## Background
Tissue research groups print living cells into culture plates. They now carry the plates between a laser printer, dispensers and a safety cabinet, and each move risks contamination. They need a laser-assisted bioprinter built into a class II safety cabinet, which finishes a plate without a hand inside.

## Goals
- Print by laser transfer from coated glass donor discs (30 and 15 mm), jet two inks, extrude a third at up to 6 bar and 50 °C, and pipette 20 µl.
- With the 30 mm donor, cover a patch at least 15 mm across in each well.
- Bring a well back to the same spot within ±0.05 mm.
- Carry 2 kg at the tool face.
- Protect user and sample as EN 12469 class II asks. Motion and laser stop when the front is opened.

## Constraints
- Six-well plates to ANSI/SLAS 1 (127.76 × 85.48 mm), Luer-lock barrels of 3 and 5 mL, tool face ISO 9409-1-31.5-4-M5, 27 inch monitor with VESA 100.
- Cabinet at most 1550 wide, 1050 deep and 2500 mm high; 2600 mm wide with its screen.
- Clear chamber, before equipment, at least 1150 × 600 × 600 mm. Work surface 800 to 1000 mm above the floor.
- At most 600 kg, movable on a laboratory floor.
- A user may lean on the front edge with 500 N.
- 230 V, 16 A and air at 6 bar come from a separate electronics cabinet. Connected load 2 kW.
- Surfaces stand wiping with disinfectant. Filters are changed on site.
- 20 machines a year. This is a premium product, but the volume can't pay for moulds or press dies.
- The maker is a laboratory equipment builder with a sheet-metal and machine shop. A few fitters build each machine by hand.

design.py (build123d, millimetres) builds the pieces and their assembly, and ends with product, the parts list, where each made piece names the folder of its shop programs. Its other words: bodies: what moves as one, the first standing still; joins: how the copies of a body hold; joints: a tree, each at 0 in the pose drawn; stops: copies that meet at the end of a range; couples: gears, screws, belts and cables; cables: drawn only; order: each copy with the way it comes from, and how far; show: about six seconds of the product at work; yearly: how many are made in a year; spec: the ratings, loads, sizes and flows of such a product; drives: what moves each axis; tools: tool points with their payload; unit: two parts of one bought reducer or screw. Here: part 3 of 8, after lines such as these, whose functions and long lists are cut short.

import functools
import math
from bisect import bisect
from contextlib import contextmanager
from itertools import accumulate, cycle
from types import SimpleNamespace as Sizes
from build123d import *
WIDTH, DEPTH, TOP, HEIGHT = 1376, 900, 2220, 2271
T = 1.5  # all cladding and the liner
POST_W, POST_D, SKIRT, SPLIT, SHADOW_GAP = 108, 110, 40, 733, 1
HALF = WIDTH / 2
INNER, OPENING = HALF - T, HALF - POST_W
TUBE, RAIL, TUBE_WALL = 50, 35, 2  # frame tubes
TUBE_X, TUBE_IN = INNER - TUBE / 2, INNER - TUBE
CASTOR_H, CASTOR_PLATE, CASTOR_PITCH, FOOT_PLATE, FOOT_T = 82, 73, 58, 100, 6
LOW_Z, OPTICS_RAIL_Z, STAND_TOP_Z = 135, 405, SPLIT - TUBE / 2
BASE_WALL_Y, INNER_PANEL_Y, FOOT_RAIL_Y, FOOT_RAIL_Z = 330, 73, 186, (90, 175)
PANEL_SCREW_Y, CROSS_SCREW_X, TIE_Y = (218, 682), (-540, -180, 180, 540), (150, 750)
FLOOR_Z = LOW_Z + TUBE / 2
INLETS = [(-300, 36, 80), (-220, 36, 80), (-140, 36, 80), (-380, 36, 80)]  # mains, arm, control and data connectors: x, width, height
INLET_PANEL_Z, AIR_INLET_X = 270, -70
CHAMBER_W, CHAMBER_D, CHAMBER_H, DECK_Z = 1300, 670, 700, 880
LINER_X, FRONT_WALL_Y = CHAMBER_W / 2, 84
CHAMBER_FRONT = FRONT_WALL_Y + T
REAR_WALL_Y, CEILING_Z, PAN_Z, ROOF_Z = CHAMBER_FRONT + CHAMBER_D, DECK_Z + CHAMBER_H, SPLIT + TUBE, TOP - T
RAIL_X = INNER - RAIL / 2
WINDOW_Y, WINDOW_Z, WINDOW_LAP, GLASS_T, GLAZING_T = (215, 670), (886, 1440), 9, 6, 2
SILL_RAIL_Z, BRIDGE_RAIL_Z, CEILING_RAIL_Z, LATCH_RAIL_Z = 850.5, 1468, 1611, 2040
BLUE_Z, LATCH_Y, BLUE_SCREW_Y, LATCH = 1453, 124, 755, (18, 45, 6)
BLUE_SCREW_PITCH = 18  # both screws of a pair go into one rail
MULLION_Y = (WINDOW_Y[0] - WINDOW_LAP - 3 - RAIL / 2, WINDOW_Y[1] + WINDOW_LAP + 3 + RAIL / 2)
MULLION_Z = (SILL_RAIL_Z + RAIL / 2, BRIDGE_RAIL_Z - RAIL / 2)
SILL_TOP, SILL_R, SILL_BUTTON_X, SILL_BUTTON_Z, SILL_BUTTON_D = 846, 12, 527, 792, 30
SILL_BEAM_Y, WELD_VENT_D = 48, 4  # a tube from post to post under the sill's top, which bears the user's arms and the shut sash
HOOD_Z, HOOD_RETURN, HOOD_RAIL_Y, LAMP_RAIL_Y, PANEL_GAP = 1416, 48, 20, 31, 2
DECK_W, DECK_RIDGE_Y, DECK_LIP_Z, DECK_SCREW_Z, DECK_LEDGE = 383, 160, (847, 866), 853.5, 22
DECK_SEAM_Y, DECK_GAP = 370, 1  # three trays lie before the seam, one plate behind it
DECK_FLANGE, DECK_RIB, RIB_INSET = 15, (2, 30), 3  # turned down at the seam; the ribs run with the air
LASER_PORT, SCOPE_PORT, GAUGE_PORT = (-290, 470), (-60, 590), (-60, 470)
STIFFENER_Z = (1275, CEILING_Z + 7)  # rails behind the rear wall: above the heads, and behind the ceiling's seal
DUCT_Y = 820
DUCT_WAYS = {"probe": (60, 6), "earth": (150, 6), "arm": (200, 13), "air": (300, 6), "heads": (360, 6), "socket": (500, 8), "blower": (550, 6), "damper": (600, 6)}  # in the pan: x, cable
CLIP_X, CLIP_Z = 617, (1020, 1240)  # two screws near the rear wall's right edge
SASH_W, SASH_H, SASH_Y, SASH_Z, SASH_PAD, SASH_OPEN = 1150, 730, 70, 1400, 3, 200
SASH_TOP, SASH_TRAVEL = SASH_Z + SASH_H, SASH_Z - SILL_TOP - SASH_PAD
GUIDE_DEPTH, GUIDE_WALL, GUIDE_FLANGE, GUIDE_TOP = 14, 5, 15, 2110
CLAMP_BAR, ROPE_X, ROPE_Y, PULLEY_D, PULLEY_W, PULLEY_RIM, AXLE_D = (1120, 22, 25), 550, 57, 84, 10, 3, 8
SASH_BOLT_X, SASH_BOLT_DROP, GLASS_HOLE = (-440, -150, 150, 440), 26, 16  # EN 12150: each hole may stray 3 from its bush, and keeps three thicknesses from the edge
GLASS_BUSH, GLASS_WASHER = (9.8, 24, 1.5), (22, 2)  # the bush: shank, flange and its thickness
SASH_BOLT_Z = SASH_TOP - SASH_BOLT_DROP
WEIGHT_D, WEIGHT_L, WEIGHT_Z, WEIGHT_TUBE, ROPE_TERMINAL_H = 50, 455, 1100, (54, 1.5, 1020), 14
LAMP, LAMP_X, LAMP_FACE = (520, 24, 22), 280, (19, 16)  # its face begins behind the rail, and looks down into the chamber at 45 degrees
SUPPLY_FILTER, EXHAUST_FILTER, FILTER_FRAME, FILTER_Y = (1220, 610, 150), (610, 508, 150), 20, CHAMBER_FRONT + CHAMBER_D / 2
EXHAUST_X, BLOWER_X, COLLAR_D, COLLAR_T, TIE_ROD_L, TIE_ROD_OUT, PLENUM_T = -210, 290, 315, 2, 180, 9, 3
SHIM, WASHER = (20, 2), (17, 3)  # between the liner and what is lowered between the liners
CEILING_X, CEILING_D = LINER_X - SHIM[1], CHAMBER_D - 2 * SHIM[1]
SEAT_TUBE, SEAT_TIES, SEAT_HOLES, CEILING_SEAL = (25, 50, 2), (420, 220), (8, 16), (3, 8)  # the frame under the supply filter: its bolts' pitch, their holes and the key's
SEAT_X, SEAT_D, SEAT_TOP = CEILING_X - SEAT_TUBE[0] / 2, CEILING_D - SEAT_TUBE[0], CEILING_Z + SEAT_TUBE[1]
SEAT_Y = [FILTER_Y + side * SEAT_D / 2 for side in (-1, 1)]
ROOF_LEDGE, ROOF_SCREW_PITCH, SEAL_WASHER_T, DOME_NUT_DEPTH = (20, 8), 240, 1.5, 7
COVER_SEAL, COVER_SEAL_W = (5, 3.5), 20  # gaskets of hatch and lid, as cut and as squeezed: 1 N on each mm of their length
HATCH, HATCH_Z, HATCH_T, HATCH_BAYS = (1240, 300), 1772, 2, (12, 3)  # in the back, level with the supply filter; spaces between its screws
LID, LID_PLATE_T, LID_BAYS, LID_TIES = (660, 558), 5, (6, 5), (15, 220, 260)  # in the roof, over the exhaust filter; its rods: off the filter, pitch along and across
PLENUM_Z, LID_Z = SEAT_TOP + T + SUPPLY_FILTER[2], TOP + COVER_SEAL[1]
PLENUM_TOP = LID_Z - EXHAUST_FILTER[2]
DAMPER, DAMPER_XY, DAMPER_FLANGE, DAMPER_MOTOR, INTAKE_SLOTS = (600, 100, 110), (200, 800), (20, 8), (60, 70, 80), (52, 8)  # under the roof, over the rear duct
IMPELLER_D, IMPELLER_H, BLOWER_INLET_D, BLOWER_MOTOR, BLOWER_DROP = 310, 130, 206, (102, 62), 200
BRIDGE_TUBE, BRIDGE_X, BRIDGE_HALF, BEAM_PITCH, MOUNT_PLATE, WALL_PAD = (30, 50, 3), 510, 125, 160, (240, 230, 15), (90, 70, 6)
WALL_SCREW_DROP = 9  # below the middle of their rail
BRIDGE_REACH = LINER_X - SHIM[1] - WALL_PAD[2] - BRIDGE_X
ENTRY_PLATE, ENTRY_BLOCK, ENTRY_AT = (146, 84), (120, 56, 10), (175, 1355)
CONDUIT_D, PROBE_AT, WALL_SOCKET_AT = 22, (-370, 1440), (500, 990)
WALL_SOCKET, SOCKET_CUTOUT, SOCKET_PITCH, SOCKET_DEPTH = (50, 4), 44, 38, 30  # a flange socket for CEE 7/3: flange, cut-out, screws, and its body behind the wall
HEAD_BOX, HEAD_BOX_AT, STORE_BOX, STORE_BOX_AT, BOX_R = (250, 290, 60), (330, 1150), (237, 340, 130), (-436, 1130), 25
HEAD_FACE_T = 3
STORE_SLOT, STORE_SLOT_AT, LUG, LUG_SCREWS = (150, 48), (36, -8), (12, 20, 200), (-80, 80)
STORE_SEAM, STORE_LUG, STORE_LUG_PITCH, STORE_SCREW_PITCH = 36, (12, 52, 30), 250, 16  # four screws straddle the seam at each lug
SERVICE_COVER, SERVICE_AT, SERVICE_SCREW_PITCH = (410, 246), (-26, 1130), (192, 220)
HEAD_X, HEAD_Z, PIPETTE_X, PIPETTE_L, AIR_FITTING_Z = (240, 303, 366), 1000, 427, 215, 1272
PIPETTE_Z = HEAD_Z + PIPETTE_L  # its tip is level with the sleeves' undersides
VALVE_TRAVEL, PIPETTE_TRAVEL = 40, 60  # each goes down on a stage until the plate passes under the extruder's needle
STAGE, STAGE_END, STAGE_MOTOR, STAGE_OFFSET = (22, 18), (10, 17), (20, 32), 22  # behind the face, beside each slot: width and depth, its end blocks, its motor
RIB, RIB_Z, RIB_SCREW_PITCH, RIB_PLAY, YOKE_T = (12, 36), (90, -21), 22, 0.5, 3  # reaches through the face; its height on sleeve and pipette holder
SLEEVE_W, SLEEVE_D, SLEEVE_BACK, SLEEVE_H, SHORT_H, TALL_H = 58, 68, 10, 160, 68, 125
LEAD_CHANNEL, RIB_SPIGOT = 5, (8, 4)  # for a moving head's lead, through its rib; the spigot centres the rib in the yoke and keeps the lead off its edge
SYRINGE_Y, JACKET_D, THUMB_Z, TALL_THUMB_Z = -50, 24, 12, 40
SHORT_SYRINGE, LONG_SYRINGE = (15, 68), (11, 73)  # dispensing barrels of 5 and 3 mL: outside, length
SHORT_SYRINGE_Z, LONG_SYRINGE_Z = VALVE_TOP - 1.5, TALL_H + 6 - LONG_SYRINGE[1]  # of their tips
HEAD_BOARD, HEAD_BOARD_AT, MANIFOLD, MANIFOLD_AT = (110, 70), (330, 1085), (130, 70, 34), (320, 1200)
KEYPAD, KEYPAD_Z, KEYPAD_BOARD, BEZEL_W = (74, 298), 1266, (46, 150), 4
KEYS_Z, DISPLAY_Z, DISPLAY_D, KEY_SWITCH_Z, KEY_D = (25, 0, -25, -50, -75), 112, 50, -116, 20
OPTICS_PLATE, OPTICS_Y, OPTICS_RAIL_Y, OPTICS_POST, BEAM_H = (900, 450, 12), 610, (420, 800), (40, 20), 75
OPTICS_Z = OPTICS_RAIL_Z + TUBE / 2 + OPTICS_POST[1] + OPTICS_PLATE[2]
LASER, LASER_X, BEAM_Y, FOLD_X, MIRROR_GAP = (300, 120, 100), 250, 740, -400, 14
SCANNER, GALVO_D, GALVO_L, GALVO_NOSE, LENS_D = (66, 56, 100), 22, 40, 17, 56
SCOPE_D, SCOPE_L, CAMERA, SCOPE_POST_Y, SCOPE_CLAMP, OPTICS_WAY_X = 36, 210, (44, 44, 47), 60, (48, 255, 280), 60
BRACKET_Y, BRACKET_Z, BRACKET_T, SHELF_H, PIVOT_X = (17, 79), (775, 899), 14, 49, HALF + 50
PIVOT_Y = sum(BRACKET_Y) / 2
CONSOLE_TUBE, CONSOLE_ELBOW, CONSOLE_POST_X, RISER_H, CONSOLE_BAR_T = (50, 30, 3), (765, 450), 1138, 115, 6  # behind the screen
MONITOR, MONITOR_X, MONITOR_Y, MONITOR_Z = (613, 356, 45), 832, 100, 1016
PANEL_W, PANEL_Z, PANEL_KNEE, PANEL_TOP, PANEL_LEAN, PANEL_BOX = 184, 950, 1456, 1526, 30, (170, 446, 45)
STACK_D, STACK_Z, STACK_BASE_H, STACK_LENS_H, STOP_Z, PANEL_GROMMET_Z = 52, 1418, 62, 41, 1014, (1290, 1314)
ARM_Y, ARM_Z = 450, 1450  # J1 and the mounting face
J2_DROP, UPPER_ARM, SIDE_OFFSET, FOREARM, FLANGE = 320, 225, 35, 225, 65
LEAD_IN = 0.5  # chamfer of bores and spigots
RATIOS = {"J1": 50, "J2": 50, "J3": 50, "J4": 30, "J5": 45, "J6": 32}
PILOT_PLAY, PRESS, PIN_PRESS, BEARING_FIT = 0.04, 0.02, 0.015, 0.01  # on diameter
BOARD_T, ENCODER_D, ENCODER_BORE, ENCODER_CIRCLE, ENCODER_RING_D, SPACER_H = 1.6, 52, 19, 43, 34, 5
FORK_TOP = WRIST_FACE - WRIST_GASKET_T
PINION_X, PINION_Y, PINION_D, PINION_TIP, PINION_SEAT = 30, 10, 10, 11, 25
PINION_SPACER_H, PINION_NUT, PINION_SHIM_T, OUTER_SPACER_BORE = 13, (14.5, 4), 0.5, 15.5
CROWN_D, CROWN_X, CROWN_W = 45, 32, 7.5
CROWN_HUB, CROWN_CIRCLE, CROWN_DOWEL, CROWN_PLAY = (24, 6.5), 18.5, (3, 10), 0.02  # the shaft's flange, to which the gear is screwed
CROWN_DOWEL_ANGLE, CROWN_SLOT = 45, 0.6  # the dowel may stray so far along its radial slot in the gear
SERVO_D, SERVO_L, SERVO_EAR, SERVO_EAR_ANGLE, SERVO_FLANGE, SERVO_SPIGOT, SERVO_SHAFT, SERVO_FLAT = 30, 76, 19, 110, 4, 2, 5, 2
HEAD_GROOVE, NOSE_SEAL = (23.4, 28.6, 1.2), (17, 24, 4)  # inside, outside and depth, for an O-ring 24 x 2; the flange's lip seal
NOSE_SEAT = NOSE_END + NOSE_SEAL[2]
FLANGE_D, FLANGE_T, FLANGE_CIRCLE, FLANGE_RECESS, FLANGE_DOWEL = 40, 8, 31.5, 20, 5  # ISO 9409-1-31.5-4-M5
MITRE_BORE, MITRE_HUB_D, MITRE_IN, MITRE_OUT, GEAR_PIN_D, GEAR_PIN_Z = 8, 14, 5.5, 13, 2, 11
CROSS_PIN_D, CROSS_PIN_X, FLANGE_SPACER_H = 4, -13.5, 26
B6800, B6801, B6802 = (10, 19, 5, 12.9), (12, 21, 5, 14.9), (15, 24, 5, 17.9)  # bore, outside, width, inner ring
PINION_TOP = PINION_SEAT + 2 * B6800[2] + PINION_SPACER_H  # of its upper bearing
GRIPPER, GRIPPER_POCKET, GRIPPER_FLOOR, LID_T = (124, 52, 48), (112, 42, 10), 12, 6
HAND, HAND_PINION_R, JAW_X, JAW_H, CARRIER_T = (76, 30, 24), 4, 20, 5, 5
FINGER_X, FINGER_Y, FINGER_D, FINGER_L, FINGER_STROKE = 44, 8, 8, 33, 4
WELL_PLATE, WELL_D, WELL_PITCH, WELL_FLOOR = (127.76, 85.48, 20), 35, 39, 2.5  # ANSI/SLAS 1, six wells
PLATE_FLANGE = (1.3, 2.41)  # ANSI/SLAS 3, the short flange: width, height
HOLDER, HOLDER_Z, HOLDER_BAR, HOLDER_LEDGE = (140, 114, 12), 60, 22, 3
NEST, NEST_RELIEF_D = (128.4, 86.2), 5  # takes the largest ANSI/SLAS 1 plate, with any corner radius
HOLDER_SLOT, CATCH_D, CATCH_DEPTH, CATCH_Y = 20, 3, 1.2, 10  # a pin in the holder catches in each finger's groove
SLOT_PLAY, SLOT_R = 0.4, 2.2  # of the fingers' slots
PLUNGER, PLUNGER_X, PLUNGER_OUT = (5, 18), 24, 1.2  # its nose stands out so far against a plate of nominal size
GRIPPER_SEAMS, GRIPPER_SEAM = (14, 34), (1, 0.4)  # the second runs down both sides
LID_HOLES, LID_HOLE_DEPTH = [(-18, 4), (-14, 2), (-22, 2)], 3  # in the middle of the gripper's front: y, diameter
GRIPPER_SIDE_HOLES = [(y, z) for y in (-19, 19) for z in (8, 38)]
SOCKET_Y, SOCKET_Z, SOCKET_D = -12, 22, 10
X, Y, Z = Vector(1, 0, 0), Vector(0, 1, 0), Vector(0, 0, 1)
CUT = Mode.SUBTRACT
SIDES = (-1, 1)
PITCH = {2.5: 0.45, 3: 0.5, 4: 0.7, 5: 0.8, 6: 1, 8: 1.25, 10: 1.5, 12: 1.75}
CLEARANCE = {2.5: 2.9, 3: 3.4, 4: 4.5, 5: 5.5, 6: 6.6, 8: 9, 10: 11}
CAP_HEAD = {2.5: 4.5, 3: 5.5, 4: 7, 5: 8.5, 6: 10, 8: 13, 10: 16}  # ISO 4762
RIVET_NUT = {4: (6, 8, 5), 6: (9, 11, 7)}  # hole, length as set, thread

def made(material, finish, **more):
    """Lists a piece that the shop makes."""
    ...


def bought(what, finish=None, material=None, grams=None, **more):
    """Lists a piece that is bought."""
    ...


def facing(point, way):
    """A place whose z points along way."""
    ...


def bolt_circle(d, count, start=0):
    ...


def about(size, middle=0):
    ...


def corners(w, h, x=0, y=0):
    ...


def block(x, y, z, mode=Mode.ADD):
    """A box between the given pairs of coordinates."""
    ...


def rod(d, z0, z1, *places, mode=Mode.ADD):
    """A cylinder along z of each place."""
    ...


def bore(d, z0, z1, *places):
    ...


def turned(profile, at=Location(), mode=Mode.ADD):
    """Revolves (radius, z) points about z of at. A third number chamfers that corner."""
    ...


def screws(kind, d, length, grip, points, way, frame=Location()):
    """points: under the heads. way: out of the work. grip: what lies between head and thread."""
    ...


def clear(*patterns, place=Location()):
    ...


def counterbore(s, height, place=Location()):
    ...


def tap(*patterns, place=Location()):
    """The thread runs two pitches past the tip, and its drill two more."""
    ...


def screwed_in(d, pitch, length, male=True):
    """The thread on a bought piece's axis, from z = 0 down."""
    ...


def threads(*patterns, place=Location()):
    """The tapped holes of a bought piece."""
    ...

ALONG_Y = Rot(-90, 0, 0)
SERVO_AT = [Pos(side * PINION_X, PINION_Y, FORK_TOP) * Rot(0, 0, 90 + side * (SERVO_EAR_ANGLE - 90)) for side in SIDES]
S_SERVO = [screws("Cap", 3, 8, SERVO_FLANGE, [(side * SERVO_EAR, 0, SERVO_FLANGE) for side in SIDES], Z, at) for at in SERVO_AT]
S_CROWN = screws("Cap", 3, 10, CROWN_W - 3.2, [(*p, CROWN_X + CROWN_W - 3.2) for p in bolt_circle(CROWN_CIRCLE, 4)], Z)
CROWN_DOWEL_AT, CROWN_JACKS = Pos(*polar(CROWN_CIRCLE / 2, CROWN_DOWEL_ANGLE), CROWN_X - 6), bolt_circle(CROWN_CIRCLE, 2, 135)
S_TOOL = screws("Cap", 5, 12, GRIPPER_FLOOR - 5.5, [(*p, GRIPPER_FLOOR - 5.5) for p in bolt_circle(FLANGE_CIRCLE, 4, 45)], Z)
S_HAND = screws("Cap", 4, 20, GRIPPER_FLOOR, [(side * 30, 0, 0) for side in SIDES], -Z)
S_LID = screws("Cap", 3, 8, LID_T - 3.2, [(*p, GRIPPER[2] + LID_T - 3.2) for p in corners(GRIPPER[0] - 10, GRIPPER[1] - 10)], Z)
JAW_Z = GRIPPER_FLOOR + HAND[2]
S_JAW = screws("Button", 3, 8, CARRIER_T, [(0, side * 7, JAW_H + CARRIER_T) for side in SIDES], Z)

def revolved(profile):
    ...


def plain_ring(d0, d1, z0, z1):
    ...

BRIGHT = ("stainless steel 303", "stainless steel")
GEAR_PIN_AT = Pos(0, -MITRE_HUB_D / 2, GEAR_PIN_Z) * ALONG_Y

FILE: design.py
@made(*BRIGHT)
def make_tool_flange():
    """ISO 9409-1-31.5-4-M5; z = 0 is its face."""
    journal, pin, top = (B6802[0] + BEARING_FIT) / 2, (MITRE_BORE + PRESS) / 2, -FLANGE - NOSE_SEAT
    with BuildPart() as part:
        turned([(0, -4), (FLANGE_RECESS / 2 + PRESS / 2, -4), (FLANGE_RECESS / 2 + PRESS / 2, 0, LEAD_IN), (FLANGE_D / 2, 0, LEAD_IN), (FLANGE_D / 2, -FLANGE_T), (NOSE_SEAL[0] / 2, -FLANGE_T), (NOSE_SEAL[0] / 2, top, 0.3),
                (journal, top), (journal, top - 2 * B6802[2] - FLANGE_SPACER_H, LEAD_IN), (6, top - 2 * B6802[2] - FLANGE_SPACER_H), (6, MITRE_OUT - FLANGE), (pin, MITRE_OUT - FLANGE), (pin, MITRE_IN - FLANGE, LEAD_IN), (0, MITRE_IN - FLANGE)])
        bore(5, -FLANGE_T, 0, *bolt_circle(FLANGE_CIRCLE, 4, 45))
        bore(FLANGE_DOWEL - PIN_PRESS, -FLANGE_T, 0, (0, FLANGE_CIRCLE / 2))
        bore(GEAR_PIN_D, 0, MITRE_HUB_D, Pos(0, 0, -FLANGE) * GEAR_PIN_AT)
    return part.part


@made(*BRIGHT)
def make_flange_spacer():
    return plain_ring(B6802[0] + 0.1, B6802[3] - 0.2, 0, FLANGE_SPACER_H)


@made(*BRIGHT)
def make_outer_flange_spacer():  # a set screw holds it, and with it the flange, in the head
    return plain_ring(B6802[1] - 4, B6802[1] - 0.06, 0, FLANGE_SPACER_H)


@made(*BRIGHT)
def make_gear_sleeve():  # from the inner bearing to the pinned gear
    return plain_ring(12.1, B6802[3] - 0.2, NOSE_SEAT + 2 * B6802[2] + FLANGE_SPACER_H, -MITRE_OUT)


@made(*BRIGHT)
def make_pinion_spacer():
    return plain_ring(B6800[0] + 0.1, B6800[3] - 0.2, 0, PINION_SPACER_H)


@made(*BRIGHT)
def make_outer_pinion_spacer():
    return plain_ring(OUTER_SPACER_BORE, B6800[1] - 0.06, 0, PINION_SPACER_H)


@made(*BRIGHT)
def make_pinion_clamp_ring():  # the motor's spigot presses it on the outer rings
    return plain_ring(OUTER_SPACER_BORE, B6800[1] - 0.06, 0, FORK_TOP - SERVO_SPIGOT - PINION_TOP)


@bought("shim ring 10 x 12.5 x 0.5, picked to set the gears' mounting distance", "steel", "spring steel", 0.2)
def make_pinion_shim():
    return plain_ring(PINION_D + 0.1, B6800[3] - 0.4, -PINION_SHIM_T, 0)


@bought("self-locking bearing nut M10 x 0.75", "blackened steel", "steel C45", 2.5, threads=screwed_in(PINION_D, 0.75, -PINION_NUT[1], male=False))
def make_pinion_nut():  # preloads the pair, back to back
    (d, h), hole = PINION_NUT, PINION_D / 2
    with BuildPart() as part:
        turned([(hole, 0), (B6800[3] / 2 - 0.2, 0), (d / 2, 1), (d / 2, h), (hole, h)])
        bore(2, 1, h, *bolt_circle(d, 4))
    return part.part


def crown_gear():
    """It slides by hand on its pilot, which alone centres it. Four screws and a dowel in a radial slot carry the torque, and two more screws jack it off the flange."""
    seat, hub, face, back = (B6801[0] + BEARING_FIT + CROWN_PLAY) / 2, CROWN_HUB[0] / 2, PINION_X + PINION_D / 2 + 0.2, CROWN_X + CROWN_W
    with BuildPart() as part:
        turned([(seat, CROWN_X, 0.3), (hub, CROWN_X), (hub, face + 0.8), (15, face + 0.8), (15, face), (CROWN_D / 2, face), (CROWN_D / 2, back, 1), (seat, back)])
        clear(S_CROWN)
        bore(CAP_HEAD[S_CROWN.d] + 0.3, 0, CROWN_W, *S_CROWN.at)
        with BuildSketch(Plane(CROWN_DOWEL_AT)):
            SlotCenterToCenter(CROWN_SLOT, CROWN_DOWEL[0] + CROWN_PLAY, rotation=CROWN_DOWEL_ANGLE)
        extrude(amount=back, mode=CUT)
        bore(3, CROWN_X, back, *CROWN_JACKS)
    return part.part


def pinion():
    """Teeth, a shoulder for its two bearings, a thread, and a D bore in which the motor's shaft slides."""
    r, collar, shoulder, top = (PINION_D + BEARING_FIT) / 2, B6800[3] / 2 - 0.2, PINION_SEAT - PINION_SHIM_T, PINION_TOP + PINION_NUT[1]
    with BuildPart() as part:
        turned([(0, PINION_TIP), (r - 1.2, PINION_TIP), (r - 0.2, PINION_TIP + 10), (r - 0.2, shoulder - 1.5), (collar, shoulder - 1.5), (collar, shoulder), (r, shoulder), (r, PINION_TOP - 1),
                (PINION_D / 2, PINION_TOP - 1), (PINION_D / 2, top, 0.3), (0, top)])
        with BuildSketch(Plane.XY.offset(top)):
            Circle((SERVO_SHAFT + PILOT_PLAY) / 2)
            with Locations((SERVO_FLAT + PILOT_PLAY / 2, 0)):
                Rectangle(SERVO_SHAFT, SERVO_SHAFT, align=(Align.MIN, Align.CENTER), mode=CUT)
        extrude(amount=-13, mode=CUT)
    return part.part


J5_GEARS, J6_GEARS = (f"hypoid reducer set, module 0.8, {RATIOS[axis]}:1, offset 10" for axis in ("J5", "J6"))
SERVO = "brushless servo motor 30 mm, 48 V 50 W 0.11 N m, 9000 rpm at most, with driver, brake and multi-turn absolute encoder on a 24 V bus"
PINION_THREAD = [{"male": True, "d": PINION_D, "pitch": 0.75, "from": (0, 0, PINION_TOP + PINION_NUT[1]), "to": (0, 0, PINION_TOP - 1)}]
JACK_THREADS = [{"male": False, "d": 3, "pitch": PITCH[3], "from": (*p, CROWN_X + CROWN_W), "to": (*p, CROWN_X)} for p in CROWN_JACKS]


@bought(J5_GEARS, "blackened steel", "case-hardening steel 16MnCr5", 50, threads=JACK_THREADS)
def make_pitch_crown_gear():
    return crown_gear()


@bought(J5_GEARS, "blackened steel", "case-hardening steel 16MnCr5", 22, threads=PINION_THREAD)
def make_pitch_pinion():
    return pinion()


@bought(J6_GEARS, "blackened steel", "case-hardening steel 16MnCr5", 50, threads=JACK_THREADS)
def make_roll_crown_gear():
    return crown_gear()


@bought(J6_GEARS, "blackened steel", "case-hardening steel 16MnCr5", 22, threads=PINION_THREAD)
def make_roll_pinion():
    return pinion()


@bought("spiral mitre gearbox set, module 0.8, 20 teeth, 1:1", "blackened steel", "case-hardening steel 16MnCr5", 6)
def make_mitre_gear():
    seat = (MITRE_BORE - PRESS / 2) / 2
    with BuildPart() as part:
        turned([(seat, MITRE_IN), (MITRE_IN - 0.4, MITRE_IN), (8.6, 9), (MITRE_HUB_D / 2, 9.8), (MITRE_HUB_D / 2, MITRE_OUT), (seat, MITRE_OUT)])
        bore(GEAR_PIN_D, 0, MITRE_HUB_D, GEAR_PIN_AT)
    return part.part


@bought(SERVO, "black paint", "steel C45", 230)
def make_wrist_motor():
    with BuildPart() as part:
        with BuildSketch():
            SlotCenterToCenter(2 * SERVO_EAR, 8)
        extrude(amount=SERVO_FLANGE)
        turned([(0, -SERVO_SPIGOT), (B6800[1] / 2 - PRESS, -SERVO_SPIGOT, 0.3), (B6800[1] / 2 - PRESS, 0), (SERVO_D / 2, 0), (SERVO_D / 2, SERVO_L, 1), (0, SERVO_L)])
        turned([(0, -SERVO_SPIGOT), (SERVO_SHAFT / 2 + 0.03, -SERVO_SPIGOT), (SERVO_SHAFT / 2 + 0.03, 6), (7.3, 6), (7.3, 40), (0, 40)], mode=CUT)
        clear(S_SERVO[0], place=SERVO_AT[0])
    return part.part


@bought(SERVO, "steel", "steel C45", 50)
def make_wrist_motor_rotor():
    with BuildPart() as part:
        turned([(0, -15), (SERVO_SHAFT / 2, -15, 0.3), (SERVO_SHAFT / 2, 6.1), (7, 6.1), (7, 39.9), (0, 39.9)])
        block((SERVO_FLAT, SERVO_SHAFT), about(SERVO_SHAFT), (-15, -SERVO_SPIGOT), CUT)
    return part.part


# ================================================================ Gripper and plate
ANODISED = ("aluminium 6061-T6", "anodised aluminium")
HAND_UNIT = "servo motor gripper 24 V 40 N, self-locking, with rack and pinion, its motor fed apart from its logic"
JAW_AT = [Pos(side * JAW_X, 0, JAW_Z) * Rot(0, 0, 90 - side * 90) for side in SIDES]
CARRIER_AT = [Pos(side * JAW_X, 0, JAW_Z + JAW_H + CARRIER_T / 2) * Rot(0, 90 - side * 90, 0) for side in SIDES]
GRIPPER_SOCKET_AT = facing((GRIPPER[0] / 2, SOCKET_Y, SOCKET_Z), X)
HOLDER_AT = Pos(0, FINGER_Y - HOLDER[2] / 2, HOLDER_Z) * Rot(-90, 0, 0) * Rot(0, 0, 180)  # y along the tool, z up
NEST_Y, PLATE_Y = HOLDER_BAR + NEST[1] / 2, HOLDER_BAR + NEST[1] - WELL_PLATE[1] / 2  # the plungers push the plate against the far wall
FINGER_Z = JAW_Z + JAW_H + CARRIER_T
CATCHES = [(side * (FINGER_X - FINGER_D / 2 + CATCH_DEPTH - 0.05 - CATCH_D / 2), CATCH_Y) for side in SIDES]
FINGER_GROOVE = [HOLDER_Z + CATCH_Y - FINGER_Z + side * (CATCH_D + PILOT_PLAY) / 2 for side in SIDES]
PLUNGER_AT = [facing((side * PLUNGER_X, PLATE_Y - WELL_PLATE[1] / 2 - PLUNGER_OUT - PLUNGER[1], HOLDER_LEDGE + PLATE_FLANGE[1] / 2), -Y) for side in SIDES]
NEST_RELIEFS = corners(NEST[0] - NEST_RELIEF_D / 2, NEST[1] - NEST_RELIEF_D / 2, 0, NEST_Y)

@made(*ANODISED)
def make_gripper_housing():
    with BuildPart() as part:
        with BuildSketch():
            RectangleRounded(*GRIPPER[:2], 2)
        extrude(amount=GRIPPER[2])
        turned([(0, -3), (FLANGE_RECESS / 2 - PRESS / 2, -3, LEAD_IN), (FLANGE_RECESS / 2 - PRESS / 2, 0), (0, 0)])
        with BuildSketch(Plane.XY.offset(GRIPPER_FLOOR)):
            RectangleRounded(*GRIPPER_POCKET)
        extrude(amount=GRIPPER[2], mode=CUT)
        clear(S_TOOL, S_HAND)
        counterbore(S_TOOL, 8)
        tap(S_LID)
        bore(FLANGE_DOWEL + PRESS, 0, GRIPPER_FLOOR, (0, FLANGE_CIRCLE / 2))
        bore(SOCKET_D, -14, 1, GRIPPER_SOCKET_AT)
        bore(3, -3, 1, *[facing((GRIPPER[0] / 2, y, z), X) for y, z in GRIPPER_SIDE_HOLES])
        for z in GRIPPER_SEAMS:
            block(about(GRIPPER[0]), (GRIPPER[1] / 2 - GRIPPER_SEAM[1], GRIPPER[1] / 2), about(GRIPPER_SEAM[0], z), CUT)
        for side in SIDES:
            block((side * (GRIPPER[0] / 2 - GRIPPER_SEAM[1]), side * GRIPPER[0] / 2), about(GRIPPER[1]), about(GRIPPER_SEAM[0], GRIPPER_SEAMS[1]), CUT)
    return part.part


@made(*ANODISED)
def make_gripper_lid():
    with BuildPart() as part:
        with BuildSketch():
            RectangleRounded(*GRIPPER[:2], 2)
            with Locations(*[(side * (FINGER_X + FINGER_STROKE / 2), FINGER_Y) for side in SIDES]):
                SlotCenterToCenter(FINGER_STROKE + 0.5, FINGER_D + 1, mode=CUT)
        extrude(amount=LID_T)
        clear(S_LID, place=Pos(0, 0, GRIPPER[2]))
        counterbore(S_LID, LID_T, place=Pos(0, 0, GRIPPER[2]))
        for y, d in LID_HOLES:
            bore(d, LID_T - LID_HOLE_DEPTH, LID_T, (0, y))
    return part.part


@bought(HAND_UNIT, "dark grey paint", "aluminium 6061-T6", 170, threads=threads(S_HAND))
def make_gripper_drive():
    with BuildPart() as part:
        block((-HAND[0] / 2, HAND[0] / 2), (-HAND[1] / 2, HAND[1] / 2), (GRIPPER_FLOOR, JAW_Z))
        reach = JAW_X + 6 + FINGER_STROKE
        for side in SIDES:  # T-slots of the jaws
            block((side * (JAW_X - 6), side * reach), (-4.05, 4.05), (JAW_Z - 6, JAW_Z), CUT)
            block((side * (JAW_X - 6), side * reach), (-8.05, 8.05), (JAW_Z - 6.05, JAW_Z - 2.95), CUT)
        block((-reach, reach), (-HAND_PINION_R - 2.05, HAND_PINION_R + 2.05), (JAW_Z - 10.05, JAW_Z - 5.95), CUT)
        bore(4.1, JAW_Z - 18, JAW_Z - 6)
        tap(S_HAND)
    return part.part


@bought(HAND_UNIT, "steel", "stainless steel 420", 18, threads=threads(Sizes(**{**vars(S_JAW), "length": 8})))
def make_gripper_jaw():
    with BuildPart() as part:
        block((-6, 6), (-11, 11), (0.05, JAW_H))
        block((-6, 6), (-4, 4), (-6, 1))
        block((-6, 6), (-8, 8), (-6, -3))
        block((-JAW_X - 8, -3), (HAND_PINION_R, HAND_PINION_R + 2), (-10, -6))  # rack
        tap(S_JAW)
    return part.part


@bought(HAND_UNIT, "steel", "stainless steel 420", 2)
def make_gripper_pinion():
    return revolved([(0, -17.9), (2, -17.9), (2, -10), (HAND_PINION_R - 0.05, -10), (HAND_PINION_R - 0.05, -6), (0, -6)])


@made("stainless steel 304", "stainless steel")
def make_finger_carrier():
    reach = FINGER_X - JAW_X
    with BuildPart() as part:
        with BuildSketch():
            RectangleRounded(12, 24, 3)
            with Locations((reach / 2, FINGER_Y)):
                SlotCenterToCenter(reach, 12)
            with Locations((0, -7), (0, 7)):
                Circle(CLEARANCE[3] / 2, mode=CUT)
            with Locations((reach, FINGER_Y)):
                Circle(3, mode=CUT)
        extrude(amount=CARRIER_T / 2, both=True)
    return part.part


@made(*BRIGHT)
def make_finger():
    r, pin = FINGER_D / 2, (6 + PRESS) / 2
    g0, g1 = FINGER_GROOVE
    return revolved([(0, -CARRIER_T), (pin, -CARRIER_T, LEAD_IN), (pin, 0), (r, 0), (r, g0), (r - CATCH_DEPTH, g0), (r - CATCH_DEPTH, g1), (r, g1), (r, FINGER_L, 1), (0, FINGER_L)])


def finger_slot(side):
    """It ends in a 90 degree vee, into which the finger closes; x is the holder's, y its height."""
    half, apex, end = (FINGER_D + SLOT_PLAY) / 2, FINGER_X - FINGER_D / math.sqrt(2), FINGER_X + FINGER_STROKE + FINGER_D / 2 + 0.6
    with BuildSketch() as slot:
        Polygon(*[(side * x, HOLDER[2] / 2 + side * y) for x, y in ((apex, 0), (apex + half, -half), (end, -half), (end, half), (apex + half, half))], align=None)
        fillet(slot.vertices(), SLOT_R)
    return slot.sketch


@made("aluminium 6061-T6", "polished aluminium")
def make_plate_holder():
    with BuildPart() as part:
        with BuildSketch():
            RectangleRounded(*HOLDER[:2], 4, align=(Align.CENTER, Align.MIN))
        extrude(amount=HOLDER[2])
        with BuildSketch(Plane.XY.offset(HOLDER_LEDGE)):
            with Locations((0, NEST_Y)):
                Rectangle(*NEST)
            with Locations(*NEST_RELIEFS):
                Circle(NEST_RELIEF_D / 2)
        extrude(amount=HOLDER[2], mode=CUT)
        with BuildSketch():
            with Locations((0, NEST_Y)):
                RectangleRounded(NEST[0] - 2 * HOLDER_LEDGE, NEST[1] - 2 * HOLDER_LEDGE, 5)
        extrude(amount=HOLDER[2], mode=CUT)
        for side in SIDES:
            extrude(Plane.XZ * finger_slot(side), HOLDER_SLOT, dir=Y, mode=CUT)
        bore(CATCH_D - PIN_PRESS, 0, HOLDER[2], *CATCHES)
        bore(PLUNGER[0], -HOLDER_BAR - HOLDER_LEDGE, HOLDER_BAR, *PLUNGER_AT)
    return part.part


@bought("six-well culture plate, ANSI/SLAS", "clear", "PS", 45)
def make_well_plate():
    wells = [(i * WELL_PITCH, j * WELL_PITCH / 2) for i in (-1, 0, 1) for j in SIDES]
    with BuildPart() as part:
        with BuildSketch():
            RectangleRounded(*WELL_PLATE[:2], 3.2)
        extrude(amount=PLATE_FLANGE[1])
        with BuildSketch():
            RectangleRounded(*[size - 2 * PLATE_FLANGE[0] for size in WELL_PLATE[:2]], 2)
        extrude(amount=WELL_PLATE[2])
        with BuildSketch():
            RectangleRounded(WELL_PLATE[0] - 5, WELL_PLATE[1] - 5, 1)
        extrude(amount=WELL_PLATE[2] - 1.5, mode=CUT)
        rod(WELL_D + 2.5, 1, WELL_PLATE[2] - 1, *wells)
        bore(WELL_D, WELL_FLOOR, WELL_PLATE[2], *wells)
    return part.part


# ================================================================ Cabinet: places and screws
STEEL = ("stainless steel 304", "stainless steel")
WHITE = ("steel DC01", "#eceef0 paint")
WHITE_TUBE = ("mild steel S235", "#eceef0 paint")
BRIDGE_STEEL = ("stainless steel 304", WHITE_TUBE[1])  # the powder doesn't reach inside its open tubes
DARK, DARK_BAR = ("steel DC01", "#3c3d3f paint"), ("mild steel S235", "#3c3d3f paint")
HALF_TURN = Rot(0, 0, 180)
FRONT_VIEW = Rot(90, 0, 0)  # x right, y up, z toward the user
SIDE_VIEW = Plane.YZ.location  # x to the rear, y up, z to the right
MID_Y = DEPTH / 2
PANEL_X = MONITOR_X + MONITOR[0] + PANEL_W / 2
WEIGHT_X = ROPE_X + PULLEY_D
BRIDGE_Z = ARM_Z + MOUNT_PLATE[2] + BRIDGE_TUBE[1] / 2
PAD_Y = [ARM_Y + side * (BRIDGE_HALF + BRIDGE_REACH) for side in SIDES]
WALL_SCREW_Y = [y + side * (WALL_PAD[0] / 2 - 11) for y in PAD_Y for side in SIDES]
FOOT_XY = corners(2 * INNER - FOOT_PLATE, DEPTH - 2 * T - FOOT_PLATE, 0, MID_Y)
DECK_X = [k * (DECK_W + DECK_GAP) for k in (-1, 0, 1)]
DECK_HALF, RIB_LOW = DECK_X[2] + DECK_W / 2, DECK_Z - T - DECK_RIB[1]
DECK_POST_X = [k * DECK_X[2] / 2 for k in range(-3, 4)]
RIB_ENDS = (CHAMBER_FRONT + 5, REAR_WALL_Y - DECK_LEDGE - 2.5)  # clear of the trays' screws and of the ledge
HEAD_FACE_Y = REAR_WALL_Y - HEAD_BOX[2]
GUIDE_Y = SASH_Y - 0.5 - GUIDE_WALL
GUIDE_Z = (SILL_TOP + SASH_PAD + 1, GUIDE_TOP)
GUIDE_MID = sum(GUIDE_Z) / 2
BRIDGE_SCREW_Z, CEILING_SCREW_Z = BRIDGE_RAIL_Z - WALL_SCREW_DROP, CEILING_RAIL_Z - WALL_SCREW_DROP
TOP_RAIL_Z = ROOF_Z - RAIL / 2
LAMP_RAIL_Z = HOOD_Z + T + RAIL / 2


def round_opening(size, bays):
    """Even steps along the middle of the gasket round an opening."""
    (w, h), (m, n) = (s + COVER_SEAL_W for s in size), bays
    return [(w * (i / m - 0.5), h * (j / n - 0.5)) for i in range(m + 1) for j in range(n + 1) if i in (0, m) or j in (0, n)]


def both_sides(kind, d, length, grip, x, points, way=1):
    """The same screws on the left and on the right; way -1 drives them outward."""
    return [screws(kind, d, length, grip, [(side * x, y, z) for y, z in points], X * side * way) for side in SIDES]


S_CASTOR = [screws("Cap", 6, 10, 4, [(*p, CASTOR_H - 4) for p in corners(CASTOR_PITCH, CASTOR_PITCH, *foot)], -Z) for foot in FOOT_XY]
S_STAND_PANEL = both_sides("Button", 4, 10, T, HALF, [(y, z) for y in PANEL_SCREW_Y for z in (LOW_Z, OPTICS_RAIL_Z)])
S_INNER_PANEL = both_sides("Button", 3, 6, T, OPENING - T, [(92, (SKIRT + SPLIT - SHADOW_GAP) / 2 + dz) for dz in (-300, 300)], -1)
S_BASE_WALL = screws("Button", 4, 10, T, [(x, BASE_WALL_Y, STAND_TOP_Z) for x in CROSS_SCREW_X], -Y)
S_REAR_PANEL = screws("Button", 4, 10, T, [(x, DEPTH, z) for x in CROSS_SCREW_X[::3] for z in (LOW_Z, STAND_TOP_Z)], Y)
S_INLET = [screws("Cap", 3, 8, 4, [(x + i * 16, DEPTH + 4, INLET_PANEL_Z + i * (h / 2 + 8)) for i in SIDES], Y) for x, w, h in INLETS]
S_TIE = [screws("Cap", 6, 16, TUBE_WALL, [(side * TUBE_X, y, SPLIT - TUBE_WALL) for y in TIE_Y], -Z) for side in SIDES]
S_SILL = screws("Button", 4, 10, T, [(x, CHAMBER_FRONT + TUBE / 2, SPLIT - T) for x in CROSS_SCREW_X], -Z)
S_SKIN = both_sides("Button", 4, 10, T, HALF, [(y, sum(MULLION_Z) / 2 + dz) for y in MULLION_Y for dz in (-220, 220)])
S_BLUE = both_sides("Button", 4, 10, T, HALF, [(BLUE_SCREW_Y, z + dz) for dz in about(BLUE_SCREW_PITCH) for z in (BRIDGE_RAIL_Z, LATCH_RAIL_Z)])
S_LATCH = both_sides("Button", 4, 12, T + 3, HALF + 3, [(LATCH_Y, z) for z in (BRIDGE_RAIL_Z, LATCH_RAIL_Z)])
S_BRIDGE = both_sides("Cap", 6, 25, WASHER[1] + WALL_PAD[2] + SHIM[1] + T, LINER_X - SHIM[1] - WALL_PAD[2] - WASHER[1], [(y, BRIDGE_SCREW_Z) for y in WALL_SCREW_Y], -1)
S_CEILING = both_sides("Button", 6, 20, SEAL_WASHER_T + TUBE_WALL + SHIM[1] + T, CEILING_X - TUBE_WALL - SEAL_WASHER_T, [(y, CEILING_SCREW_Z) for y in WALL_SCREW_Y[1:3]], -1)
S_ROOF = screws("Button", 4, 10, T, [(side * RAIL_X, y, TOP) for side in SIDES for y in (*TIE_Y, MID_Y)], Z)
LEDGE_Y, LEDGE_SCREW_X = (CHAMBER_FRONT + ROOF_LEDGE[0] / 2, DEPTH - T - ROOF_LEDGE[0] / 2), [(k - 2.5) * ROOF_SCREW_PITCH for k in range(6)]
S_ROOF_LEDGE = screws("Button", 4, 8, T, [(x, y, TOP) for y in LEDGE_Y for x in LEDGE_SCREW_X], Z)
HATCH_AT = Pos(0, DEPTH, HATCH_Z) * Rot(-90, 0, 0)
LID_AT, DAMPER_AT = Pos(EXHAUST_X, FILTER_Y, TOP), Pos(*DAMPER_XY, ROOF_Z)
S_HATCH, S_EXHAUST_LID = (screws("Button", 4, length, t + COVER_SEAL[1], [(*p, t + COVER_SEAL[1]) for p in round_opening(size, bays)], Z, at)
                          for length, t, size, bays, at in ((12, HATCH_T, HATCH, HATCH_BAYS, HATCH_AT), (16, LID_PLATE_T, LID, LID_BAYS, LID_AT)))
S_DAMPER = screws("Button", 4, 8, T, [(DAMPER[0] * k / 6, y, T) for k in (-3, -1, 1, 3) for y in about(DAMPER[1] + DAMPER_FLANGE[0] + 4)], Z, DAMPER_AT)
S_HOOD_TOP = screws("Button", 4, 10, T, [(x, HOOD_RAIL_Y, TOP) for x in CROSS_SCREW_X[::3]], Z)
S_HOOD_LOW = screws("Button", 4, 10, T, [(x, LAMP_RAIL_Y, HOOD_Z) for x in CROSS_SCREW_X[::3]], -Z)
S_LAMP = [screws("Button", 4, 12, 3, [(side * LAMP_X + i * (LAMP[0] / 2 - 8), LAMP_RAIL_Y, LAMP_RAIL_Z + RAIL / 2 + 3) for i in SIDES], Z) for side in SIDES]
S_GUIDE = both_sides("Button", 3, 6, 3, OPENING - 3, [(GUIDE_Y - GUIDE_FLANGE / 2, GUIDE_MID + dz) for dz in (-560, -120, 120, 560)], -1)
SWITCH_Z = [SASH_BOLT_Z - SASH_TRAVEL + lift for lift in (0, SASH_OPEN)]  # sash shut, and at its loading height
S_SWITCH = [screws("Button", 3, 10, 7, [(OPENING - 7, 34, z + dz) for dz in (-9, 9)], -X) for z in SWITCH_Z]
S_MAGNET = screws("Button", 3, 10, 4, [(x, SASH_Y - CLAMP_BAR[1] - 4, SASH_BOLT_Z) for x in about(14, ROPE_X - 21)], -Y)
SASH_GRIP = GLASS_T + GLASS_BUSH[2] + GLASS_WASHER[1]
S_SASH = screws("Button", 6, 20, SASH_GRIP, [(x, SASH_Y + SASH_GRIP, SASH_BOLT_Z) for x in SASH_BOLT_X], Y)
S_DECK = [screws("Button", 3, 6, T, [(x, FRONT_WALL_Y - T, DECK_SCREW_Z)], -Y) for x in DECK_X]
S_DIFFUSER = screws("Button", 4, 10, 1, [(x, y, CEILING_Z - 1) for x in CROSS_SCREW_X for y in SEAT_Y], -Z)
SUPPLY_TIES, TIE_HEAD_Z = (corners(SEAT_TIES[0], SEAT_D, 0, FILTER_Y), corners(2 * SEAT_X, SEAT_TIES[1], 0, FILTER_Y)), SEAT_TOP - TUBE_WALL - SEAL_WASHER_T
S_SIDE_FOOT, S_FOOT = (screws("Rod", 6, TIE_ROD_L - DOME_NUT_DEPTH, PLENUM_Z - TIE_HEAD_Z, [(*p, TIE_HEAD_Z) for p in points], -Z) for points in SUPPLY_TIES)
EXHAUST_TIES = [*[(EXHAUST_X + k * LID_TIES[1], y) for k in (-1, 0, 1) for y in about(EXHAUST_FILTER[1] + 2 * LID_TIES[0], FILTER_Y)],
                *corners(EXHAUST_FILTER[0] + 2 * LID_TIES[0], LID_TIES[2], EXHAUST_X, FILTER_Y)]
S_BLOWER = screws("Cap", 6, 12, 2, [(BLOWER_X + x, FILTER_Y + y, PLENUM_TOP - PLENUM_T - BLOWER_DROP - 2) for x, y in bolt_circle(76, 3)], -Z)
S_CRADLE = screws("Button", 6, 12, 2, [(*p, PLENUM_TOP - PLENUM_T - 2) for p in corners(70, IMPELLER_D + 80, BLOWER_X, FILTER_Y)], -Z)
ENTRY_FRAME = Pos(ENTRY_AT[0], REAR_WALL_Y, ENTRY_AT[1]) * FRONT_VIEW
S_ENTRY = screws("Button", 3, 6, 2, [(*p, 2) for p in corners(ENTRY_PLATE[0] - 12, 28) + corners(76, ENTRY_PLATE[1] - 12)], Z, ENTRY_FRAME)
S_ENTRY_BLOCK = screws("Button", 4, 16, ENTRY_BLOCK[2], [(*p, 2 + ENTRY_BLOCK[2]) for p in corners(ENTRY_BLOCK[0] - 20, 28)], Z, ENTRY_FRAME)
WALL_SOCKET_FRAME = Pos(WALL_SOCKET_AT[0], REAR_WALL_Y, WALL_SOCKET_AT[1]) * FRONT_VIEW
PROBE_FRAME = Pos(PROBE_AT[0], REAR_WALL_Y, PROBE_AT[1]) * FRONT_VIEW
S_PROBE = screws("Button", 3, 6, 3, [(x, 0, 3) for x in about(22)], Z, PROBE_FRAME)
S_WALL_SOCKET = screws("Button", 3, 8, WALL_SOCKET[1], [(*p, WALL_SOCKET[1]) for p in corners(SOCKET_PITCH, SOCKET_PITCH)], Z, WALL_SOCKET_FRAME)
CLIP_AT = [Pos(CLIP_X, REAR_WALL_Y, z) for z in CLIP_Z]
S_CLIP = [screws("Button", 4, 10, T, [(0, 0, 0)], -Y, at) for at in CLIP_AT]
HEAD_BOX_FRAME = Pos(HEAD_BOX_AT[0], REAR_WALL_Y, HEAD_BOX_AT[1]) * FRONT_VIEW
STORE_BOX_FRAME = Pos(STORE_BOX_AT[0], REAR_WALL_Y, STORE_BOX_AT[1]) * FRONT_VIEW
S_HEAD_BOX = [screws("Button", 4, 8, T, [(side * HEAD_BOX[0] / 2, y, LUG[1] / 2) for y in LUG_SCREWS], X * side, HEAD_BOX_FRAME) for side in SIDES]
S_STORE_SKIRT, S_STORE_BOX = ([screws("Button", 3, 8, T, [(side * STORE_BOX[0] / 2, y, z) for lug_y in about(STORE_LUG_PITCH) for y in about(STORE_SCREW_PITCH, lug_y)], X * side, STORE_BOX_FRAME) for side in SIDES]
                              for z in about(STORE_SCREW_PITCH, STORE_SEAM))
SERVICE_FRAME = Pos(SERVICE_AT[0], REAR_WALL_Y, SERVICE_AT[1]) * FRONT_VIEW
S_SERVICE = screws("Button", 3, 6, T, [(i * SERVICE_SCREW_PITCH[0], j * SERVICE_SCREW_PITCH[1] / 2, T) for i in (-1, 0, 1) for j in (-1, 0, 1) if i or j], Z, SERVICE_FRAME)
SLEEVE_AT = [Pos(x, HEAD_FACE_Y, HEAD_Z) for x in HEAD_X]
SYRINGE_TOPS = [LONG_SYRINGE_Z + LONG_SYRINGE[1] if index == 1 else SHORT_SYRINGE_Z + SHORT_SYRINGE[1] for index in range(len(HEAD_X))]
THUMB_AT, TALL_THUMB_AT = (facing((0, 0.2 - SLEEVE_D, z), -Y) for z in (THUMB_Z, TALL_THUMB_Z))  # the thumbscrews' inserts
S_SLEEVE = screws("Button", 4, 8, HEAD_FACE_T, [(0, HEAD_FACE_T, z) for z in (40, SLEEVE_H - 16)], Y, SLEEVE_AT[1])
PIPETTE_AT = Pos(PIPETTE_X, HEAD_FACE_Y, PIPETTE_Z)
RIB_REACH = HEAD_FACE_T + STAGE[1]
SPIGOT_END = RIB_REACH + RIB_SPIGOT[1]


def lift(at, rib_z, side, travel, kind):
    """A head on a stage. A rib on its back passes a slot in the face, and a yoke joins it to the carriage on that side."""
    rib, ends = at * Pos(0, 0, rib_z), (-RIB[1] / 2 - travel - STAGE_END[0] / 2, RIB[1] / 2 + STAGE_END[0] / 2)
    stage, pair = rib * Pos(side * STAGE_OFFSET, HEAD_FACE_T, 0), about(RIB_SCREW_PITCH)
    return Sizes(at=at, rib=rib, stage=stage, travel=travel, kind=kind, yoke=rib * Pos(0, RIB_REACH, 0) * ALONG_Y * Rot(0, 0, 90 - 90 * side),
                 stage_screws=screws("Cap", 3, 20, STAGE_END[1], [(x, STAGE_END[1], z) for x in about(STAGE[0] / 2) for z in ends], Y, stage),
                 yoke_screws=screws("Button", 3, 8, YOKE_T, [(0, STAGE[1] + YOKE_T, z) for z in pair], Y, stage),
                 rib_screws=screws("Button", 4, 8, YOKE_T, [(0, RIB_REACH + YOKE_T, z) for z in pair], Y, rib))


LIFTS = {"left valve": lift(SLEEVE_AT[0], RIB_Z[0], 1, VALVE_TRAVEL, "Valve"), "right valve": lift(SLEEVE_AT[2], RIB_Z[0], -1, VALVE_TRAVEL, "Valve"),
         "pipette": lift(PIPETTE_AT, RIB_Z[1], -1, PIPETTE_TRAVEL, "Pipette")}
VALVE_LIFT, PIPETTE_LIFT, HEAD_BODIES = LIFTS["left valve"], LIFTS["pipette"], ("left valve", "frame", "right valve")
TRAY_AT = STORE_BOX_FRAME * Pos(*STORE_SLOT_AT, STORE_BOX[2] - T)
HEAD_BOARD_FRAME = Pos(HEAD_BOARD_AT[0], REAR_WALL_Y, HEAD_BOARD_AT[1]) * FRONT_VIEW
HEAD_BOARD_HOLES = corners(HEAD_BOARD[0] - 10, HEAD_BOARD[1] - 10)
S_HEAD_BOARD = screws("Cap", 3, 10, SPACER_H + BOARD_T, [(*p, SPACER_H + BOARD_T) for p in HEAD_BOARD_HOLES], Z, HEAD_BOARD_FRAME)
MANIFOLD_FRAME = Pos(MANIFOLD_AT[0], REAR_WALL_Y, MANIFOLD_AT[1]) * FRONT_VIEW
S_MANIFOLD = screws("Cap", 3, 8, 4, [(*p, 4) for p in corners(MANIFOLD[0] - 10, MANIFOLD[1] - 20)], Z, MANIFOLD_FRAME)
REAR_WALL_GLANDS = [(DUCT_WAYS[way][0], 1140) for way in ("air", "heads")]
KEYPAD_AT = Pos(HALF - POST_W / 2, 0, KEYPAD_Z) * FRONT_VIEW
KEYPAD_HOLES = [(x, z) for x in about(KEYPAD_BOARD[0] - 8) for z in (*about(KEYPAD_BOARD[1] - 8, KEYS_Z[2]), KEYS_Z[2] / 2)]
KEYPAD_BOSS = 5
S_KEYPAD = screws("Cap", 2.5, 6, BOARD_T, [(*p, -KEYPAD_BOSS - BOARD_T) for p in KEYPAD_HOLES], -Z, KEYPAD_AT)
S_BRACKET = screws("Cap", 6, 20, BRACKET_T + T - 6, [(HALF + BRACKET_T - 6, y, z) for y, z in corners(36, 40, PIVOT_Y, PAN_Z + 32)], X)
MONITOR_AT = Pos(MONITOR_X + MONITOR[0] / 2, MONITOR_Y + MONITOR[2], MONITOR_Z + MONITOR[1] / 2) * FRONT_VIEW
S_MONITOR = screws("Cap", 4, 12, CONSOLE_BAR_T, [(*p, -CONSOLE_BAR_T) for p in corners(100, 100)], -Z, MONITOR_AT)  # VESA 100
S_PANEL = screws("Button", 4, 10, CONSOLE_BAR_T, [(x, MONITOR_Y + PANEL_BOX[2] + CONSOLE_BAR_T, z) for x, z in corners(80, 90, PANEL_X, MONITOR_Z + MONITOR[1] / 2)], Y)
PANEL_BOX_FRAME = Pos(PANEL_X, MONITOR_Y + T, STACK_Z - PANEL_BOX[1] / 2) * Rot(-90, 0, 0)
S_PANEL_BOX = [screws("Button", 4, 8, T, [(side * PANEL_BOX[0] / 2, y, LUG[1] / 2) for y in LUG_SCREWS], X * side, PANEL_BOX_FRAME) for side in SIDES]
STOP_AT = Pos(PANEL_X - 12, MONITOR_Y, STOP_Z) * FRONT_VIEW
S_STOP = screws("Button", 3, 6, 3, [(*p, 3) for p in corners(66, 66)], Z, STOP_AT)
STACK_AT = Pos(PANEL_X, MONITOR_Y + T + STACK_D / 2 + 1, STACK_Z)
S_STACK = screws("Button", 4, 8, T, [(side * 17, -4, -T) for side in SIDES], -Z, STACK_AT)

OPTICS_AT = Pos(0, OPTICS_Y, OPTICS_Z - OPTICS_PLATE[2])
OPTICS_POSTS = [(-330, OPTICS_RAIL_Y[0]), (330, OPTICS_RAIL_Y[0]), (0, OPTICS_RAIL_Y[1])]
S_OPTICS = screws("Cap", 6, 45, OPTICS_PLATE[2] + OPTICS_POST[1], [(*p, OPTICS_Z) for p in OPTICS_POSTS], Z)
SCAN_Y = LASER_PORT[1] - MIRROR_GAP
LASER_AT, SCANNER_AT, SCOPE_AT = Pos(LASER_X, BEAM_Y, OPTICS_Z), Pos(*LASER_PORT, OPTICS_Z), Pos(*SCOPE_PORT, OPTICS_Z)
SHUTTER_AT, ATTENUATOR_AT, EXPANDER_AT = (Pos(x, BEAM_Y, OPTICS_Z) for x in (50, -20, -200))
FOLD_AT = [Pos(FOLD_X, BEAM_Y, OPTICS_Z) * Rot(0, 0, -45), Pos(FOLD_X, SCAN_Y, OPTICS_Z) * Rot(0, 0, 45)]
SERVO_BOARD_AT = Pos(150, 520, OPTICS_Z)


def from_below(at, points, d=6):
    return screws("Cap", d, 20, OPTICS_PLATE[2], [(*p, -OPTICS_PLATE[2]) for p in points], -Z, at)


S_LASER = from_below(LASER_AT, corners(LASER[0] - 50, LASER[1] - 45))
S_MOUNTS = [from_below(at, [(-14, 0), (14, 0)]) for at in (SHUTTER_AT, ATTENUATOR_AT, EXPANDER_AT, *FOLD_AT)]
S_SCANNER = from_below(SCANNER_AT, [(-18, 10), (26, 10)])
S_SCOPE = from_below(SCOPE_AT, [(-12, SCOPE_POST_Y), (12, SCOPE_POST_Y)])
S_SERVO_BOARD = from_below(SERVO_BOARD_AT, [(-45, 0), (45, 0)], 4)
GALVO_AT = [SCANNER_AT * facing((0, -MIRROR_GAP, BEAM_H), Z) * Rot(0, 0, 45), SCANNER_AT * Pos(0, 0, BEAM_H) * Rot(0, -90, 0) * Rot(0, 0, 45)]
GALVO_SCREWS_AT = [facing((0, -MIRROR_GAP - GALVO_D / 2 - 6, BEAM_H - GALVO_NOSE - 12), -Y), facing((GALVO_NOSE + 12, GALVO_D / 2 + 6, BEAM_H), Y)]
DIN_RAIL_AT, DIN_RAIL_L, DIN_X = Pos(-150, 700, FLOOR_Z + T), 500, (-212, -165, -88, -18, 20, 130, 222)
STUD_FOOT = 0.8

EARTH_AT = {"floor": facing((100, 660, FLOOR_Z + T), Z), "pan": facing((-20, DUCT_Y, PAN_Z - STUD_FOOT), -Z),
            "base wall": facing((-20, BASE_WALL_Y + T + STUD_FOOT, 320), Y), "rear panel": facing((20, DEPTH - T, 220), -Y)}
S_DIN_RAIL = screws("Cap", 3, 6, 1, [(x, 0, 1) for x in (-240, 240)], Z, DIN_RAIL_AT)


# ================================================================ Frame tubes
def tube_section(w, h, wall):
    with BuildSketch() as section:
        RectangleRounded(w, h, wall + 1.5)
        RectangleRounded(w - 2 * wall, h - 2 * wall, 1.5, mode=CUT)
    return section.sketch


def tube(plane, w, h, wall, length):
    """A length of box tube about its middle."""
    extrude(plane * tube_section(w, h, wall), length / 2, both=True)


def wall_holes(d, way, size, *points):
    """Holes through one wall of a tube; points lie on its axis."""
    bore(d, 0, size / 2 + 1, *[facing(p, way) for p in points])


def plain_tube(plane, size, wall, length):
    with BuildPart() as part:
        tube(plane, size, size, wall, length)
    return part.part


SIDE_RAIL_L, SHELL_RAIL_L = DEPTH - 2 * T - 2 * TUBE, DEPTH - FRONT_WALL_Y - 6
SHELL_RAIL_Y = FRONT_WALL_Y + 2 + SHELL_RAIL_L / 2
PANEL_NUTS = [(0, LATCH_Y - SHELL_RAIL_Y, 0), *[(0, BLUE_SCREW_Y - SHELL_RAIL_Y, z) for z in about(BLUE_SCREW_PITCH)]]


@made(*STEEL)
def make_leg():
    return plain_tube(Plane.XY, TUBE, TUBE_WALL, SPLIT - CASTOR_H - FOOT_T)


@made(*STEEL)
def make_side_rail():
    with BuildPart() as part:
        tube(Plane.XZ, TUBE, TUBE, TUBE_WALL, SIDE_RAIL_L)
        wall_holes(RIVET_NUT[4][0], X, TUBE, *[(0, y - MID_Y, 0) for y in PANEL_SCREW_Y])
    return part.part


@made(*STEEL)
def make_head_rail():
    with BuildPart() as part:
        tube(Plane.XZ, TUBE, TUBE, TUBE_WALL, SIDE_RAIL_L)
        ties = [(0, y - MID_Y, 0) for y in TIE_Y]
        wall_holes(CLEARANCE[6], Z, TUBE, *ties)
        wall_holes(12, -Z, TUBE, *ties)  # for the screw's head and the key
    return part.part


@made(*STEEL)
def make_cross_rail():
    with BuildPart() as part:
        tube(Plane.YZ, TUBE, TUBE, TUBE_WALL, 2 * TUBE_IN)
        wall_holes(RIVET_NUT[4][0], -Y, TUBE, *[(x, 0, 0) for x in CROSS_SCREW_X])
    return part.part


@made(*STEEL)
def make_optics_rail():
    with BuildPart() as part:
        tube(Plane.YZ, TUBE, TUBE, TUBE_WALL, 2 * TUBE_IN)
        wall_holes(RIVET_NUT[6][0], Z, TUBE, *[(x, 0, 0) for x, y in OPTICS_POSTS])
    return part.part


@made(*STEEL)
def make_sole_rail():
    with BuildPart() as part:
        tube(Plane.XZ, TUBE, TUBE, TUBE_WALL, DEPTH - 8)
        wall_holes(RIVET_NUT[6][0], -Z, TUBE, *[(0, y - MID_Y, 0) for y in TIE_Y])
    return part.part


@made(*STEEL)
def make_wall_rail():
    with BuildPart() as part:
        tube(Plane.XZ, RAIL, RAIL, TUBE_WALL, SHELL_RAIL_L)
        wall_holes(RIVET_NUT[6][0], -X, RAIL, *[(0, y - SHELL_RAIL_Y, side * WALL_SCREW_DROP) for y in WALL_SCREW_Y for side in SIDES])  # it serves on either side
        wall_holes(RIVET_NUT[4][0], X, RAIL, *PANEL_NUTS)
    return part.part


@made(*STEEL)
def make_skin_rail():
    with BuildPart() as part:
        tube(Plane.XZ, RAIL, RAIL, TUBE_WALL, SHELL_RAIL_L)
        wall_holes(RIVET_NUT[4][0], X, RAIL, *PANEL_NUTS)
    return part.part


@made(*STEEL)
def make_top_rail():
    with BuildPart() as part:
        tube(Plane.XZ, RAIL, RAIL, TUBE_WALL, SHELL_RAIL_L)
        wall_holes(RIVET_NUT[4][0], Z, RAIL, *[(0, y - SHELL_RAIL_Y, 0) for y in (*TIE_Y, MID_Y)])
    return part.part


@made(*STEEL)
def make_mullion():
    with BuildPart() as part:
        tube(Plane.XY, RAIL, RAIL, TUBE_WALL, MULLION_Z[1] - MULLION_Z[0])
        wall_holes(RIVET_NUT[4][0], X, RAIL, (0, 0, -220), (0, 0, 220))
    return part.part


@made(*STEEL)
def make_hood_rail():
    with BuildPart() as part:
        tube(Plane.YZ, RAIL, RAIL, TUBE_WALL, 2 * OPENING)
        wall_holes(RIVET_NUT[4][0], Z, RAIL, *[(x, 0, 0) for x in CROSS_SCREW_X[::3]])
    return part.part


@made(*STEEL)
def make_lamp_rail():
    with BuildPart() as part:
        tube(Plane.YZ, RAIL, RAIL, TUBE_WALL, 2 * OPENING)
        for way, pattern in zip((-Z, Z, Z), (S_HOOD_LOW, *S_LAMP)):
            wall_holes(RIVET_NUT[4][0], way, RAIL, *[(at.position.X, 0, 0) for at in pattern.at])
    return part.part


@made(*STEEL)
def make_sill_beam():
    with BuildPart() as part:
        tube(Plane.YZ, RAIL, RAIL, TUBE_WALL, 2 * OPENING)
        wall_holes(WELD_VENT_D, -Z, RAIL, (0, 0, 0))
    return part.part


@made(*STEEL)
def make_wall_stiffener():  # behind the rear wall, from liner to liner
    return plain_tube(Plane.YZ, RAIL, TUBE_WALL, CHAMBER_W)


UPRIGHT_Z = (PAN_Z + T, STIFFENER_Z[0] - RAIL / 2)


@made(*STEEL)
def make_wall_upright():  # behind a lug of the head box, so that the heads hang on the frame
    return plain_tube(Plane.XY, RAIL, TUBE_WALL, UPRIGHT_Z[1] - UPRIGHT_Z[0])


def round_tube(d, wall, length):
    return plain_ring(d - 2 * wall, d, 0, length)


@made(*STEEL)
def make_weight_tube():
    return round_tube(*WEIGHT_TUBE)
